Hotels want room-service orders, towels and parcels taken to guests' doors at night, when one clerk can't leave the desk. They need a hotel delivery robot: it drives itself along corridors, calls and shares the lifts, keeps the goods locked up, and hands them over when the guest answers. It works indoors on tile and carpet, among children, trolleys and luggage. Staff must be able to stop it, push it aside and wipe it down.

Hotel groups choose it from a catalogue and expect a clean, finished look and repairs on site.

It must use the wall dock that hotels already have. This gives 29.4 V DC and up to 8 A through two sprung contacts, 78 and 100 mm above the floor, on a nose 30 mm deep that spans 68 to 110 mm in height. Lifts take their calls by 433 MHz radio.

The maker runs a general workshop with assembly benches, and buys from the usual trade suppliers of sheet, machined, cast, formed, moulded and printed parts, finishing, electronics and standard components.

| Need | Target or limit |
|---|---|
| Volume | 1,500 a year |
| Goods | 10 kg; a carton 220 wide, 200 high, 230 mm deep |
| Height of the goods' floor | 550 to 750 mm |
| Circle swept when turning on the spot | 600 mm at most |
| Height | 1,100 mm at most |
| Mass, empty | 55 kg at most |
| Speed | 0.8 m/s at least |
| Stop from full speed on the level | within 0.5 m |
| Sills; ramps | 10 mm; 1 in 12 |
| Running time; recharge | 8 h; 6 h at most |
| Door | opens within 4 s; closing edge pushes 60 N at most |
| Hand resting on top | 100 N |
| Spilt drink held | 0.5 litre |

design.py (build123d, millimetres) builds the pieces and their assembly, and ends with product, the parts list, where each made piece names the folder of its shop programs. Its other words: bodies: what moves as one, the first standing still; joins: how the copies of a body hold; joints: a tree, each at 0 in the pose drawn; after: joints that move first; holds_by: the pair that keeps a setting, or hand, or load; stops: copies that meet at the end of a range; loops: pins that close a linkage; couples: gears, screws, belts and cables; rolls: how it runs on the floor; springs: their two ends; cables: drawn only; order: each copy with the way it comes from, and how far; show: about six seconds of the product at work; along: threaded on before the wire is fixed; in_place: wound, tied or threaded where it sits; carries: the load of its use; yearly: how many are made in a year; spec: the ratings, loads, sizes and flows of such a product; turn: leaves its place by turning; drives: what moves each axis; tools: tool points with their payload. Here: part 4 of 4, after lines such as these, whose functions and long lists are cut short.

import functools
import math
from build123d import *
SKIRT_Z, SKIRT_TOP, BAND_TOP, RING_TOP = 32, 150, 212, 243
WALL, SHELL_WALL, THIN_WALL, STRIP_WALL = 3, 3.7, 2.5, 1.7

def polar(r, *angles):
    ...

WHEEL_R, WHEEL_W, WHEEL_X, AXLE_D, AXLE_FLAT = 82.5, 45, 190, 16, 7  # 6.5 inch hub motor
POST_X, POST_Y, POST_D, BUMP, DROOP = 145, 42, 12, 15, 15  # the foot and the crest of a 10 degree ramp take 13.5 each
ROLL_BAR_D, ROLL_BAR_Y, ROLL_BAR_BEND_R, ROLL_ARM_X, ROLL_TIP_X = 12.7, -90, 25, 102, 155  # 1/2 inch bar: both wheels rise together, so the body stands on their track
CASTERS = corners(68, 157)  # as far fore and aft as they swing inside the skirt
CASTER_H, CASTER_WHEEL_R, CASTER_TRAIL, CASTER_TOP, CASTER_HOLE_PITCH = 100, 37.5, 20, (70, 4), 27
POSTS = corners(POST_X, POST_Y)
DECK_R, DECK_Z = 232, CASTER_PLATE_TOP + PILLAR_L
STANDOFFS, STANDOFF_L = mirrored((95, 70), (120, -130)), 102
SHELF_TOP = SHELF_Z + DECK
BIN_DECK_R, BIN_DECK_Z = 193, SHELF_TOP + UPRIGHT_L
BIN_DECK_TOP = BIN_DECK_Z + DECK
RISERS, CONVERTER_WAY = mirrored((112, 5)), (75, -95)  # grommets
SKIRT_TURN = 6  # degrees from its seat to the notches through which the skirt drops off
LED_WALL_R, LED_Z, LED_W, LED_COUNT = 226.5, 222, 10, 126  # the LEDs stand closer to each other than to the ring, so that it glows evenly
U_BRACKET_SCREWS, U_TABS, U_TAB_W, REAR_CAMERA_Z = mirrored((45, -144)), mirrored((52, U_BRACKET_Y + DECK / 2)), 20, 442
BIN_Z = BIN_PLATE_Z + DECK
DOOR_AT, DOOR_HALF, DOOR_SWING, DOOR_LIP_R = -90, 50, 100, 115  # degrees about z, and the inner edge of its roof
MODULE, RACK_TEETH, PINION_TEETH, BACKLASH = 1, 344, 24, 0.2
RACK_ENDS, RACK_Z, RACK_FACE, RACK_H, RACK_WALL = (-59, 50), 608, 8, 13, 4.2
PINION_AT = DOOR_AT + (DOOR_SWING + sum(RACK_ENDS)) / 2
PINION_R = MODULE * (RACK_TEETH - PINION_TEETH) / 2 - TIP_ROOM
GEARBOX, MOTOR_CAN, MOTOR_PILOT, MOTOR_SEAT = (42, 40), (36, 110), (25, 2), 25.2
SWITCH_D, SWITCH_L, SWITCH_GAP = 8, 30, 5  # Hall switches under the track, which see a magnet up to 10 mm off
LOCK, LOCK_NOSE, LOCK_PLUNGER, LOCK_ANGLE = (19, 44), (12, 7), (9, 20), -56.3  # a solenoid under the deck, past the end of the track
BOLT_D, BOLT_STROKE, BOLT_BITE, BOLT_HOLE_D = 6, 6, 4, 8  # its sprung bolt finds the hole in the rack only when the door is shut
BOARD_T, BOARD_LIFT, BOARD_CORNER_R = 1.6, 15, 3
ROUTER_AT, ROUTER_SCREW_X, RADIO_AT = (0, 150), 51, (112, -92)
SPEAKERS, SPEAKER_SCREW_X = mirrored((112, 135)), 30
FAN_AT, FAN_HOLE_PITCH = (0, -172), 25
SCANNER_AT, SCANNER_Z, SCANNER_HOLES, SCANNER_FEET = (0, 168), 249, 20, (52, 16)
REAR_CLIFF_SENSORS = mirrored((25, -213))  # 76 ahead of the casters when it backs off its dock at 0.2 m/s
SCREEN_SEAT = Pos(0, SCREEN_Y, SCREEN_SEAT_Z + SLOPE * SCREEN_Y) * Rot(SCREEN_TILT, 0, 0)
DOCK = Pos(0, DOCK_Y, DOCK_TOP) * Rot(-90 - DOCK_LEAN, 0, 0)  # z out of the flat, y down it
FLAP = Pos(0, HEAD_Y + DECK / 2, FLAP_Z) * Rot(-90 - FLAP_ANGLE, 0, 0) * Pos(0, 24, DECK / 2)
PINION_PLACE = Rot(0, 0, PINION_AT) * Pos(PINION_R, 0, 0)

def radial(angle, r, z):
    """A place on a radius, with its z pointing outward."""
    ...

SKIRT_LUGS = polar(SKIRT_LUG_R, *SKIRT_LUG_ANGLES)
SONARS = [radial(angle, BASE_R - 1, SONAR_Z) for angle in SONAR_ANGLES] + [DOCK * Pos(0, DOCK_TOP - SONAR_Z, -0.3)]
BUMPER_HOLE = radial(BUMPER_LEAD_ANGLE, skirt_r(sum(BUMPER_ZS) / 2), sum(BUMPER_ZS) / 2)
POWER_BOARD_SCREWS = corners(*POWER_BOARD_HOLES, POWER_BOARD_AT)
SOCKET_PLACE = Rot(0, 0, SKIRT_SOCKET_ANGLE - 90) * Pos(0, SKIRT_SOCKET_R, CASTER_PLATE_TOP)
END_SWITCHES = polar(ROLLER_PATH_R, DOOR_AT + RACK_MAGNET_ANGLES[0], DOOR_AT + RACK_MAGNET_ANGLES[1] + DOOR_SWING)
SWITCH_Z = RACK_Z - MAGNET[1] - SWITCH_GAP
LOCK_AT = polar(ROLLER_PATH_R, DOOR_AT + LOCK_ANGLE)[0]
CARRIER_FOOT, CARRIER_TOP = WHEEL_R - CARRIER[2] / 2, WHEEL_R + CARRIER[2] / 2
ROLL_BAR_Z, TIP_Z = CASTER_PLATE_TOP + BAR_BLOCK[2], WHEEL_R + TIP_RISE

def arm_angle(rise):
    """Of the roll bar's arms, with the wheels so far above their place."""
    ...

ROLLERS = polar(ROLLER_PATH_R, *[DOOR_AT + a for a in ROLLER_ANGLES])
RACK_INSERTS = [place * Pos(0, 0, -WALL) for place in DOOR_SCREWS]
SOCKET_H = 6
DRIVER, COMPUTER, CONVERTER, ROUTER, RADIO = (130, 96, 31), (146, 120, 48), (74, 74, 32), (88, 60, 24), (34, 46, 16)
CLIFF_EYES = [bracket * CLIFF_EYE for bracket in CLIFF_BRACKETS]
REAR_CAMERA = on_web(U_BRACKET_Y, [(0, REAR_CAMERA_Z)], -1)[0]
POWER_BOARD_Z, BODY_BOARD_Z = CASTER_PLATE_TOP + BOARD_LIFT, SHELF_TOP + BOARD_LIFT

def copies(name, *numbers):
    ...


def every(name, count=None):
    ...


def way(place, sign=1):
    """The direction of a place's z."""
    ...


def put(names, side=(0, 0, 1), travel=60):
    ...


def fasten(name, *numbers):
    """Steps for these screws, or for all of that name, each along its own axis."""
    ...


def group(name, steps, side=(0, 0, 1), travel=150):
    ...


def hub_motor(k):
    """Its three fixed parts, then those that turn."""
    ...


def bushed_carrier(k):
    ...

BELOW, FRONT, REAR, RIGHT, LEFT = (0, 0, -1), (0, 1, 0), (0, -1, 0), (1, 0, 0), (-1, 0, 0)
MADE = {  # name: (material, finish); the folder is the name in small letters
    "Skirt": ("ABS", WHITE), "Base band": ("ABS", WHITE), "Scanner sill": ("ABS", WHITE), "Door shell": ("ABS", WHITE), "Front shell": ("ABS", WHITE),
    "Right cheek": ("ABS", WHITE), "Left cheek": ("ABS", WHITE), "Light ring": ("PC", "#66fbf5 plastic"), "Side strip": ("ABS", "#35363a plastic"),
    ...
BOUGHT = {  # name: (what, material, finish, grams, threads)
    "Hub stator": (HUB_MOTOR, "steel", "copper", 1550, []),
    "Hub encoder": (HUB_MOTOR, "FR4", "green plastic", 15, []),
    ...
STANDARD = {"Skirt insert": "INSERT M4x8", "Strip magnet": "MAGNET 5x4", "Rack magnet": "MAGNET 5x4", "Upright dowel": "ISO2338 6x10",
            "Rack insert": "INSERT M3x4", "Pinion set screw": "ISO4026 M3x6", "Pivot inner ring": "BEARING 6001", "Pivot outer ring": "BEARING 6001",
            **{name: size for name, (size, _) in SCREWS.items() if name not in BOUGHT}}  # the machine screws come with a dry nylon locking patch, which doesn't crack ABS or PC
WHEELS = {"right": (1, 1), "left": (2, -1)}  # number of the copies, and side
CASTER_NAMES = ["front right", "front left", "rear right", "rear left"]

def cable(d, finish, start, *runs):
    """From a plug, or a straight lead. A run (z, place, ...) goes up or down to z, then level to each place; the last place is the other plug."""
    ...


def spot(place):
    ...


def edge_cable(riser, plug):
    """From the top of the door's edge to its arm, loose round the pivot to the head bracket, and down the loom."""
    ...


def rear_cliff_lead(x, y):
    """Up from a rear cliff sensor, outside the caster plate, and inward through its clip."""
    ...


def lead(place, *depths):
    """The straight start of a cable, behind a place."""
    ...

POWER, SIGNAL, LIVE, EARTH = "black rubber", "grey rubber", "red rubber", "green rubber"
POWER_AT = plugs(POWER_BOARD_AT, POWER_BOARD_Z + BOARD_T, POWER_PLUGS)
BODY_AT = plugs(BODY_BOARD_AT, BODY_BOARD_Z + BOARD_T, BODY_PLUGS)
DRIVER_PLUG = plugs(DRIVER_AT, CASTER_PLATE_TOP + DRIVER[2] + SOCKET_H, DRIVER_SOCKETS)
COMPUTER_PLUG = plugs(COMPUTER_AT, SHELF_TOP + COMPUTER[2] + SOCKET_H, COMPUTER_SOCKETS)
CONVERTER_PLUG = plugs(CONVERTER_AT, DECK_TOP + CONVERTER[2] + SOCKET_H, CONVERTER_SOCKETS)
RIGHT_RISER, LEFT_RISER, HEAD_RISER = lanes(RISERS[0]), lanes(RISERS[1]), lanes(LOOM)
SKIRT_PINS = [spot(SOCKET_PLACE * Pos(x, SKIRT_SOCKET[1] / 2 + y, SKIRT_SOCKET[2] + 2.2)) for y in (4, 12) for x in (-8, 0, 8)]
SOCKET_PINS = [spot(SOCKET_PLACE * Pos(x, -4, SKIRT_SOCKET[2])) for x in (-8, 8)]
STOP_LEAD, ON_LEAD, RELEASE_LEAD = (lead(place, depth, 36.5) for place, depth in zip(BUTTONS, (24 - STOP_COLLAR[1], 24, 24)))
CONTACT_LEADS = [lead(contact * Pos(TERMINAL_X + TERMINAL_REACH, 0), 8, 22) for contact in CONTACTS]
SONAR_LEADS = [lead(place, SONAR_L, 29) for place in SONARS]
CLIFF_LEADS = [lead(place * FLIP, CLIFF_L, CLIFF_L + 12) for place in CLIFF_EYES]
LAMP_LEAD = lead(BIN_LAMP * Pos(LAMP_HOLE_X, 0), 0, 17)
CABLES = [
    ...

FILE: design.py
    cable(3, POWER, CONTACT_LEADS[1], (158, (62, 226), (116, 200), SKIRT_PINS[4])),
    cable(3, SIGNAL, SONAR_LEADS[0], (190, (100, 156), (112, 124), SKIRT_PINS[2])),
    cable(3, SIGNAL, SONAR_LEADS[1], (166, (-100, 212), (-56, 228), (62, 228), (106, 204), SKIRT_PINS[1])),
    cable(3, SIGNAL, SONAR_LEADS[2], (162, (62, 226), (102, 206), SKIRT_PINS[0])),
    cable(3, SIGNAL, lead(BUMPER_HOLE, 0, 17), (190, SKIRT_PINS[5])),
    cable(7, LIVE, SOCKET_PINS[0], (180, (66, 66), POWER_AT["charge"])),
    cable(5, SIGNAL, SOCKET_PINS[1], (172, (118, 70), RIGHT_RISER[6]), (374, BODY_AT["skirt"])),
    cable(3, EARTH, (*POWER_BOARD_SCREWS[3], POWER_BOARD_Z + BOARD_T), (150, (*STANDOFFS[3], DECK_Z - 6))),
    cable(5, LIVE, POWER_AT["converter"], (168, (40, -175), CONVERTER_WAY), (272, CONVERTER_PLUG["in"])),
    cable(5, LIVE, CONVERTER_PLUG["out"], (275, LEFT_RISER[5]), (395, COMPUTER_PLUG["supply"])),
    cable(5, LIVE, POWER_AT["body"], (176, (-30, -110), LEFT_RISER[0]), (356, BODY_AT["supply"])),
    cable(3, LIVE, STOP_LEAD, (STOP_LEAD[1][2], (-25, 152), (-122, 135), HEAD_RISER[6]), (455, LEFT_RISER[6]), (191, POWER_AT["stop"])),  # the cap's four leads let it rise 80 mm, to be unplugged
    cable(3, POWER, ON_LEAD, (ON_LEAD[1][2], (-15, 144), (-116, 130), HEAD_RISER[5]), (470, LEFT_RISER[4]), (185, POWER_AT["on"])),
    cable(3, SIGNAL, RELEASE_LEAD, (RELEASE_LEAD[1][2], (-128, 140), HEAD_RISER[3]), (425, LEFT_RISER[2]), (181, (-60, -30), POWER_AT["release"])),
    cable(4, SIGNAL, BODY_AT["wheels"], (352, RIGHT_RISER[2]), (168, DRIVER_PLUG["CAN"])),
    cable(4, SIGNAL, BODY_AT["computer"], (388, COMPUTER_PLUG["body"])),
    cable(5, POWER, BODY_AT["door"], (460, spot(PINION_PLACE * Pos(0, 0, BIN_DECK_Z - MOTOR_CAN[1])))),
    cable(3, POWER, BODY_AT["lock"], (530, (-108, -88), (*LOCK_AT, BIN_DECK_Z - LOCK[1]))),
    cable(3, SIGNAL, BODY_AT["shut"], (540, (-60, 40), (*END_SWITCHES[0], SWITCH_Z - SWITCH_L))),
    cable(3, SIGNAL, BODY_AT["open"], (540, (*END_SWITCHES[1], SWITCH_Z - SWITCH_L))),
    cable(3, SIGNAL, CLIFF_LEADS[0], (CLIFF_LEADS[0][1][2], RIGHT_RISER[1]), (364, BODY_AT["right cliff"])),
    cable(3, SIGNAL, CLIFF_LEADS[1], (CLIFF_LEADS[1][1][2], LEFT_RISER[1]), (364, BODY_AT["left cliff"])),
    cable(3, SIGNAL, rear_cliff_lead(*REAR_CLIFF_SENSORS[0]), (160, (110, -110), RIGHT_RISER[5]), (369, BODY_AT["rear right cliff"])),
    cable(3, SIGNAL, rear_cliff_lead(*REAR_CLIFF_SENSORS[1]), (160, (-120, -110), LEFT_RISER[3]), (369, BODY_AT["rear left cliff"])),
    edge_cable(HEAD_RISER[4], BODY_AT["edge"]),
    cable(3, POWER, (LED_WALL_R, 0, LED_Z + LED_W / 2), (LED_Z + LED_W / 2, RIGHT_RISER[0]), (345, BODY_AT["ring"])),
    cable(3, POWER, LAMP_LEAD, (BIN_DECK_TOP + 13, (-150, 70), HEAD_RISER[2]), (440, (-24, 42), BODY_AT["lamp"])),
    cable(3, POWER, BODY_AT["fan"], (380, (-14, FAN_AT[1] + 27.5, SHELF_TOP + 15))),
    cable(5, SIGNAL, (0, SCANNER_AT[1] - 36, SCANNER_Z + 13), (SCANNER_Z + 13, (0, 100), (70, -25), RIGHT_RISER[4]), (405, COMPUTER_PLUG["scanner"])),
    cable(4, POWER, COMPUTER_PLUG["rear camera"], (REAR_CAMERA_Z, (0, -60), spot(REAR_CAMERA * Pos(0, 0, -4)))),
    cable(4, POWER, lead(FLAP, 4, 13.5), (889, (-20, 100), (-104, 92), HEAD_RISER[1]), (486, (-40, 6), COMPUTER_PLUG["front camera"])),
    cable(6, POWER, lead(SCREEN_SEAT, 5, 42), (spot(SCREEN_SEAT * Pos(0, 0, -42))[2], (-90, 84), (-90, 144), (-144, 120), HEAD_RISER[0]), (500, COMPUTER_PLUG["screen"])),
    cable(5, SIGNAL, COMPUTER_PLUG["router"], (415, (16, 20), (16, 85), (ROUTER_AT[0], ROUTER_AT[1] - 20, SHELF_TOP + ROUTER[2] + SOCKET_H))),
    cable(3, SIGNAL, COMPUTER_PLUG["radio"], (385, (RADIO_AT[0], RADIO_AT[1] + 14, SHELF_TOP + RADIO[2] + SOCKET_H))),
    *[cable(3, POWER, COMPUTER_PLUG[f"{side} speaker"], (384, (x, y - 19, SHELF_TOP + 14))) for side, (x, y) in zip(WHEELS, SPEAKERS)],
]

product = {
    "name": "Hotel delivery robot",
    "yearly": 1500,
    "pieces": {
        **{name: {"folder": name.lower().replace(" ", "_"), "material": material, "finish": finish} for name, (material, finish) in MADE.items()},
        **{name: {"bought": what, "material": material, "finish": finish, "grams": grams, "threads": threads} for name, (what, material, finish, grams, threads) in BOUGHT.items()},
        **{name: {"bought": size} for name, size in STANDARD.items()},
    },
    "bodies": {
        "frame": ["Base plate-1"],
        **{f"{side} carrier": [f"Wheel carrier-{k}", f"Axle clamp-{k}", *hub_motor(k)[:3], *copies("Bush", k, k + 2), *copies("Clamp screw", 2 * k - 1, 2 * k)]
           for side, (k, _) in WHEELS.items()},
        **{f"{side} wheel": hub_motor(k)[3:] for side, (k, _) in WHEELS.items()},
        "roll bar": ["Roll bar-1", *every("Tip bush", 2)],
        **{f"{name} fork": [f"Caster fork-{k}"] for k, name in enumerate(CASTER_NAMES, 1)},
        **{f"{name} caster wheel": [f"Caster wheel-{k}"] for k, name in enumerate(CASTER_NAMES, 1)},
        "door": ["Door-1", "Door edge-1", "Door rack-1", "Door arm-1", "Door hub-1", "Pivot outer ring-1", "Lead clip-1", *every("Roller pin", 4), *every("Rack insert", 3), *every("Rack magnet", 2),
                 *every("Door screw"), *every("Hub screw")],
        "pinion": ["Pinion-1", "Pinion set screw-1", "Gearmotor shaft-1"],
        **{f"roller {k}": [f"Roller-{k}"] for k in range(1, 5)},
        "bolt": ["Lock bolt-1"],
    },
    "joins": [
        *[[bush, f"Wheel carrier-{k}", "glue"] for k in (1, 2) for bush in copies("Bush", k, k + 2)],  # retaining compound
        *[[bush, "Roll bar-1", "press"] for bush in every("Tip bush", 2)],
        *[[f"Upright dowel-{k}", "Shelf-1" if k <= 4 else "Top plate-1", "press"] for k in range(1, 9)],
        ["Battery belt-1", "Battery-1", "tie"], ["Battery belt-1", "Battery holder-1", "tie"], ["Skirt plug-1", "Skirt socket-1", "snap"],
        ["Drip tray-1", "Bin-1", "rests"], ["Door edge-1", "Door-1", "glue"],
        *[[f"{kind} buffer-{k}", f"Guide post-{k}", "press"] for kind in ("Droop", "Bump") for k in range(1, 5)],
        *[[f"Door buffer-{k}", f"Door stop-{k}", "press"] for k in (1, 2)],
        *[[pin, "Door rack-1", "press"] for pin in every("Roller pin", 4)],  # their shanks are knurled
        *[[insert, "Door rack-1", "press"] for insert in every("Rack insert", 3)],  # melted in with a hot tip
        *[[insert, "Skirt-1", "press"] for insert in every("Skirt insert", len(SKIRT_LUGS))],  # melted in with a hot tip
        *[[f"Strip magnet-{k}", f"{piece}-{(k + 3) // 4}", how] for k in range(1, 9) for piece, how in (("Side strip", "glue"), ("Side rail", "magnet"))],
        *[[magnet, "Door rack-1", "glue"] for magnet in every("Rack magnet", 2)],
        *[[sensor, "Skirt-1", "glue"] for sensor in every("Ultrasonic sensor", 3)],
        ["Pivot outer ring-1", "Door hub-1", "press"], ["Sensor window-1", "U panel-1", "glue"],
        *[[piece, seat, "glue"] for piece, seat in (("LED strip-1", "Base band-1"), ("Bin lamp-1", "Bin-1"), ("Badge-1", "U panel-1"), ("Screen bezel-1", "Touch screen-1"),
                                                    ("Lift radio-1", "Shelf-1"), ("Battery pad-1", "Battery holder-1"), ("Bumper-1", "Skirt-1"), ("Lead clip-1", "Door arm-1"),
                                                    ("Lead clip-2", "Head bracket-1"), ("Lead clip-3", "Chassis deck-1"), ("Lead clip-4", "Chassis deck-1"),
                                                    ("Screen gasket-1", "Cap-1"))],  # adhesive tape
    ],

    "joints": [
        *[{"name": f"{side} suspension", "type": "slide", "on": "frame", "moves": f"{side} carrier", "at": [sign * POST_X, 0, WHEEL_R], "axis": [0, 0, 1], "range": [-DROOP, BUMP]}
          for side, (_, sign) in WHEELS.items()],
        {"name": "roll bar", "type": "hinge", "on": "frame", "moves": "roll bar", "at": [0, ROLL_BAR_Y, ROLL_BAR_Z], "axis": [1, 0, 0],
         "range": [arm_angle(rise) - arm_angle(0) for rise in (-DROOP, BUMP)]},
        *[{"name": f"{side} wheel", "type": "hinge", "on": f"{side} carrier", "moves": f"{side} wheel", "at": [sign * WHEEL_X, 0, WHEEL_R], "axis": [-1, 0, 0]} for side, (_, sign) in WHEELS.items()],
        *[{"name": f"{name} swivel", "type": "hinge", "on": "frame", "moves": f"{name} fork", "at": [x, y, 75], "axis": [0, 0, 1]} for name, (x, y) in zip(CASTER_NAMES, CASTERS)],
        *[{"name": f"{name} caster", "type": "hinge", "on": f"{name} fork", "moves": f"{name} caster wheel", "at": [x, y + CASTER_TRAIL, CASTER_WHEEL_R], "axis": [-1, 0, 0]}
          for name, (x, y) in zip(CASTER_NAMES, CASTERS)],
        {"name": "door", "type": "hinge", "on": "frame", "moves": "door", "at": [0, 0, RACK_Z], "axis": [0, 0, 1], "range": [0, DOOR_SWING], "after": {"bolt": -BOLT_STROKE}},
        {"name": "pinion", "type": "hinge", "on": "frame", "moves": "pinion", "at": [*polar(PINION_R, PINION_AT)[0], BIN_DECK_Z], "axis": [0, 0, 1]},
        *[{"name": f"roller {k}", "type": "hinge", "on": "door", "moves": f"roller {k}", "at": [x, y, RACK_Z - 3], "axis": [0, 0, 1]} for k, (x, y) in enumerate(ROLLERS, 1)],
        {"name": "bolt", "type": "slide", "on": "frame", "moves": "bolt", "at": [*LOCK_AT, BIN_DECK_Z], "axis": [0, 0, 1], "range": [-BOLT_STROKE, 0],
         "holds_by": ["Door lock-1", "Lock bolt-1"]},  # the solenoid's own spring
    ],
    "stops": [stop for side, (k, _) in WHEELS.items() for stop in (
        {"joint": f"{side} suspension", "at": BUMP, "between": [f"Wheel carrier-{k}", f"Bump buffer-{k}"]},
        {"joint": f"{side} suspension", "at": -DROOP, "between": [f"Bush-{k}", f"Droop buffer-{k}"]})],
    "loops": [{"between": [f"{side} carrier", "roll bar"], "type": "slot", "at": [sign * POST_X, 0, TIP_Z], "axis": [1, 0, 0], "along": [0, 1, 0]} for side, (_, sign) in WHEELS.items()],
    "couples": [{"follows": "pinion", "drive": "door", "ratio": RACK_TEETH / PINION_TEETH, "between": ["Pinion-1", "Door rack-1"]}],
    "springs": [{"copy": f"Spring-{k}", "from": ["frame", [x, y, DECK_Z]], "to": ["right carrier" if x > 0 else "left carrier", [x, y, CARRIER_TOP]]} for k, (x, y) in enumerate(POSTS, 1)],
    "rolls": {"along": [0, 1, 0], "wheels": [[f"{side} wheel", f"Tyre-{k}"] for side, (k, _) in WHEELS.items()] + [[f"{name} caster", f"Caster wheel-{k}"] for k, name in enumerate(CASTER_NAMES, 1)]},
    "drives": [
        *[{"joint": f"{side} wheel", "by": [f"Hub stator-{k}", f"Hub rotor-{k}"], "rated": 7, "peak": 15, "speed": 695, "brake": True} for side, (k, _) in WHEELS.items()],
        {"joint": "door", "by": ["Door gearmotor-1", "Gearmotor shaft-1"], "rated": 7, "peak": 7, "speed": 38, "brake": False},  # the bridge gives 0.31 A: 35 N at its upright edge, 50 N at the top edge beside the cap
        {"joint": "bolt", "by": ["Door lock-1", "Lock bolt-1"], "rated": 3, "peak": 3, "speed": 100, "brake": False},
    ],
    "tools": [{"on": "Bin-1", "at": [0, -20, BIN_Z + WALL], "payload_kg": 10}],
    "carries": [{"on": ["Bin-1"], "newtons": 100}],
    # Supply rails
    #   battery, 25.9 V 30 Ah -> power board J1; dock contacts, 29.4 V 8 A -> leads of 1.5 mm2, skirt plug (two poles each), J3, fuse 15 A, blocking diodes; a strap bonds minus to the chassis
    #   auxiliary, 25.9 V 4 A: fuse 7.5 A, relay K2 -> converter (J4) and, through a 2 A fuse, body board (J5)
    #   control: fuse 2 A -> release button (J9) and power button (J6), which feeds K2's coil and both contacts of the stop button (J7)
    #   run, behind the first contact: K1's coil, the driver's quick-stop input (J8), and a transistor and 22 ohm PTC that charge the driver for 0.3 s before K1 closes
    #   safe, behind the second contact: K3's coil and, through a 1 A fuse and 10 ohm, the door's bridge (J5)
    #   wheels, 25.9 V 15 A: fuse 20 A, relay K1, J2 -> wheel driver; from there a 2 A fuse and K3 -> the driver's torque-off input and both brakes (J8)
    #   12 V 10 A: converter -> computer, whose ports feed screen, scanner and router (12 V), cameras and lift radio (5 V) and both speakers
    #   12 V 1 A, 5 V 1 A and 3.3 V: on the body board
    #   electronics 48 W, relays 2 W, brakes held off at half voltage 5 W, driving 25 W: 90% of 777 Wh last 8.7 hours
    # Stop
    #   either contact, or the power button, has the driver brake at 1.8 m/s2: 0.28 m from 1 m/s; its other stops take 1.5 m/s2, and the casters stay down to 2.1; slopes and sills are taken at 0.3 m/s
    #   K1 and K3 open at standstill, or by their capacitors after about 1 s whatever the controllers do; either alone takes the wheels' torque and sets the brakes
    #   the body board reads run, safe and the wheel rail, finds a welded contact or a shorted rail by them, and closes K1 and K3 again only after a reset on the screen
    #   the release button (J9) feeds the brakes from the battery while it is held, so that a stopped or switched-off robot can be pushed
    #   within 0.5 m of what scanner, cameras or ultrasonic sensors see in its way it creeps at 0.15 m/s, from which it stops within the bumper's overtravel
    #   the door's edge reverses it at a touch, and the last 40 mm are run at 30 mm/s; without current a door that isn't shut is pushed back by hand
    # Motors and sensors, each on a cable of its own
    #   hub motors: three phases of 15 A peak, Hall sensors, encoder and brake (0.35 A, looped through from J8) -> wheel driver, which takes CAN from the body board (J14)
    #   battery gauge (charge, current, temperature) -> the driver's second CAN socket; the voltage on the dock contacts -> body board J1
    #   door gearmotor, 0.31 A at most, and its encoder -> body board J2 (DRV8871); door lock, 0.17 A -> J16; end switches -> J6, J12; door edge -> J7
    #   cliff sensors -> J8 to J11; ultrasonic sensors and bumper -> skirt plug, J15; fan -> J3; bin lamp -> J4; LED strip -> J5; link to the computer -> J13
    "cables": CABLES,
    "order": [  # on a stand: what wears or is served goes in from below, the way it comes out again
        {"put": ["Base plate-1"]}, put(every("Cliff sensor", 2)), put(every("Guide post", 4)), put(every("Droop buffer", 4), travel=180),
        *group("holder", [{"put": ["Battery holder-1"]}, put("Battery pad-1", BELOW, 110)]), *fasten("Holder screw"), put(every("Pillar spacer", 6)),
        *group("front plate", [{"put": ["Caster plate-1"]}, put(every("Cliff bracket", 2)), *fasten("Cliff bracket screw"),
                               *[put(f"Front cliff sensor-{k}", way(place), 20) for k, place in enumerate(CLIFF_EYES, 1)],
                               put("Skirt socket-1"), *fasten("Socket screw"), put("Wheel driver-1"), *fasten("Driver screw")]),
        *group("rear plate", [{"put": ["Caster plate-2"]}, put(every("Board standoff", 4)), put("Power board-1"), *fasten("Board screw", 1, 2, 3, 4)]),
        put(every("Pillar", 6)), *fasten("Pillar bolt"), put(copies("Bar block", 1, 2)),
        *group("axle", [{"put": ["Roll bar-1"]}, put("Tip bush-1", RIGHT, 25), put("Tip bush-2", LEFT, 25),
                        *group("right carrier", bushed_carrier(1), RIGHT, 40), *group("left carrier", bushed_carrier(2), LEFT, 40)], travel=210),
        *fasten("Post foot screw"), put(copies("Bar block", 3, 4)), *fasten("Bar screw"), put(every("Bump buffer", 4), travel=100), put(every("Spring", 4), travel=100),
        put(hub_motor(1), BELOW, 170), put(hub_motor(2), BELOW, 170), put(every("Axle clamp", 2), BELOW, 80), *fasten("Clamp screw"),
        *group("deck", [{"put": ["Chassis deck-1"]}, put(copies("Grommet", 1, 2, 3)), put(every("Scan standoff", 4)), *fasten("Standoff foot screw"), put(every("Sill spacer", 2)),
                        *fasten("Spacer foot screw", 1, 2), put(["Converter-1", *copies("Loom tie", 1, 2)]), *fasten("Converter screw"), *fasten("Tie screw", 1, 2),
                        put(copies("Lead clip", 3, 4), BELOW)]),
        *fasten("Post head screw"), *fasten("Deck screw"), put(every("Cable clip", 2), BELOW, 20), *fasten("Clip screw"),
        put("Base band-1", travel=170), put("LED strip-1"), put("Light ring-1"), put("Light ring-2"), *fasten("Ring screw"),
        *group("scanner", [{"put": ["Scanner bracket-1"]}, put("Laser scanner-1"), *fasten("Scanner screw")]), *fasten("Scanner foot screw"),
        *group("shelf", [{"put": ["Shelf-1"]}, put(every("Upright dowel", 4)), put(copies("Grommet", 4, 5)), put(copies("Board standoff", 5, 6, 7, 8)), put("Body board-1"), *fasten("Board screw", 5, 6, 7, 8),
                         put("Computer-1"), *fasten("Computer screw"), put(["Router-1", "Lift radio-1", "Fan-1", *every("Speaker", 2), *copies("Loom tie", 3, 4)]), *fasten("Unit screw"),
                         *fasten("Fan screw"), *fasten("Tie screw", 3, 4), put(every("Upright", 4)), *fasten("Upright foot screw", 1, 2, 3, 4)]), *fasten("Shelf screw"),
        put("Scanner sill-1", FRONT, 240), *fasten("Sill screw"),
        *group("bin deck", [{"put": ["Bin deck-1"]}, put("Grommet-6"), put(every("End switch", 2), BELOW), put(["Door lock-1", "Lock bolt-1"], BELOW), put("Loom tie-5", BELOW), *fasten("Tie screw", 5),
                            put(["Door gearmotor-1", "Gearmotor shaft-1"], BELOW), *fasten("Motor screw"), put("Pinion-1"), put("Pinion set screw-1", way(PINION_PLACE * radial(180, 0, 0)), 10),
                            put("Door track-1"), *fasten("Track screw"), put(every("Door stop", 2) + every("Bin spacer", 4)), *fasten("Spacer foot screw", *range(3, 9)),
                            put(every("Door buffer", 2)), put("U bracket-1", BELOW), *fasten("U bracket screw")], travel=300), *fasten("Upright head screw", 1, 2, 3, 4),
        *group("rack", [{"put": ["Door rack-1"]}, *[put(f"Rack insert-{k}", way(place), 10) for k, place in enumerate(RACK_INSERTS, 1)],
                        put(every("Roller", 4), BELOW), put(every("Roller pin", 4), BELOW), put(every("Rack magnet", 2), BELOW, 10)]),
        put("Bin plate-1"), *group("bin", [{"put": ["Bin-1"]}, put("Bin lamp-1", REAR, 330)], REAR, 340), *fasten("Bin screw"),
        {"put": ["Drip tray-1"], "path": [[0, 0, 5], [0, -340, 0]]},
        {"group": "head", "steps": [
            {"put": ["Top plate-1"]}, put(copies("Upright dowel", 5, 6, 7, 8), BELOW), put("Loom tie-6", BELOW), *fasten("Tie screw", 6),
            put(copies("Upright", 5, 6, 7, 8), BELOW), *fasten("Upright head screw", 5, 6, 7, 8),
            put(copies("Slot nut", 3, 4), BELOW, 130), put(copies("Slot nut", 1, 2), BELOW, 130), put("Door pivot-1"),
            *group("door arm", [{"put": ["Door hub-1"]}, put(["Pivot inner ring-1", "Pivot outer ring-1"], BELOW), put("Door arm-1"), *fasten("Hub screw"), put("Lead clip-1")]),
            put("Pivot cap-1"), *fasten("Pivot screw"),
            *group("door", [{"put": ["Door-1"]}, put("Door edge-1", way(radial(DOOR_AT - DOOR_HALF - 90, 0, 0) * Rot(0, 8, 0) * Rot(20, 0, 0)), 30)], REAR), *fasten("Door screw", 4, 5),
            *group("bracket", [{"put": ["Head bracket-1"]}, put("Lead clip-2", BELOW), put("Depth camera-2", way(FLAP)), *fasten("Camera screw", 3, 4), put("Front window-1", FRONT),
                               *fasten("Panel screw", 5, 6, 7, 8)], travel=250), *fasten("Head screw"), *fasten("Pivot head screw"),
            *group("cap", [{"put": ["Cap-1"]}, put("Screen gasket-1", way(SCREEN_SEAT)), put("Touch screen-1", way(SCREEN_SEAT)), *fasten("Screen screw"),
                           put("Screen bezel-1", way(SCREEN_SEAT)), put("Stop collar-1", way(SCREEN_SEAT)), put(["Stop button-1", "Power button-1", "Release button-1"], way(SCREEN_SEAT)),
                           put(every("Button nut", 3), way(SCREEN_SEAT, -1), 25)]), *fasten("Cap screw")]},
        {"put": ["@head"], "path": [[0, -2, 2], [0, 0, 300]]},
        *[{"put": copies("Upright foot screw", k, k + 2), "path": [[0, 0, -60], [side * 200, 0, 0]]} for k, side in ((5, 1), (6, -1))],
        *fasten("Door screw", 1, 2, 3), put("Depth camera-1", REAR), *fasten("Camera screw", 1, 2),
        *group("U panel", [{"put": ["U panel-1"]}, put("Sensor window-1", FRONT)], REAR), *fasten("Panel screw", 1, 2, 3, 4),
        put("Side rail-1", RIGHT), put("Side rail-2", LEFT), *fasten("Rail screw"),
        *group("rear shell", [{"put": ["Door shell-1"]}, put(["Right cheek-1", "Left cheek-1"])], REAR, 260), put("Front shell-1", FRONT, 260), *fasten("Ear screw"), *fasten("Shell screw"),
        *group("right strip", [{"put": ["Side strip-1"]}, put(copies("Strip magnet", 1, 2, 3, 4), LEFT, 10)], RIGHT),
        *group("left strip", [{"put": ["Side strip-2"]}, put(copies("Strip magnet", 5, 6, 7, 8), RIGHT, 10)], LEFT), put("Badge-1", REAR),
        *[put([f"Caster top-{k}", f"Caster fork-{k}", f"Caster wheel-{k}"], BELOW, 90) for k in range(1, 5)], *fasten("Caster screw"),
        {"group": "skirt", "steps": [{"put": ["Skirt-1"]}, put(every("Skirt insert", len(SKIRT_LUGS)), BELOW, 12),
                                     *[step for k in (1, 2) for step in group(f"contact {k}", [{"put": [f"Charging contact-{k}"]}, put(f"Ring terminal-{k}", way(DOCK, -1), 10),
                                                                                                *fasten("Terminal screw", k)], way(DOCK), 30)], *fasten("Contact screw"),
                                     *[put(f"Ultrasonic sensor-{k}", way(place)) for k, place in enumerate(SONARS, 1)], put("Bumper-1", FRONT)]},
        put("Skirt plug-1", way(SOCKET_PLACE * Rot(-90, 0, 0))),
        put("@skirt", BELOW, 160) | {"turn": {"at": [0, 0, SKIRT_Z], "axis": [0, 0, 1], "angle": SKIRT_TURN}}, *fasten("Skirt screw"),
        put("Battery-1", BELOW, 140), {"put": ["Battery belt-1"], "in_place": "tied"}, put("Battery hatch-1", BELOW, 30), *fasten("Hatch screw"),
    ],
    "show": [
        {"light": True, "seconds": 0.2},
        {"move": {"roll": -200, "right suspension": BUMP}, "seconds": 0.5, "steady": True},
        {"move": {"roll": -400, "right suspension": 0}, "seconds": 0.5, "steady": True},
        {"move": {"bolt": -BOLT_STROKE}, "seconds": 0.1},
        {"move": {"door": DOOR_SWING}, "seconds": 2.7},
        {"move": {"door": 0}, "seconds": 2.7},
        {"move": {"bolt": 0}, "seconds": 0.1},
        {"move": {"roll": 0}, "seconds": 1},
    ],
    "spec": {"size": [500, 514, 997], "grams": 46000, "volts": 25.9, "watts": 80, "run_hours": 8, "use": "indoor"},
}
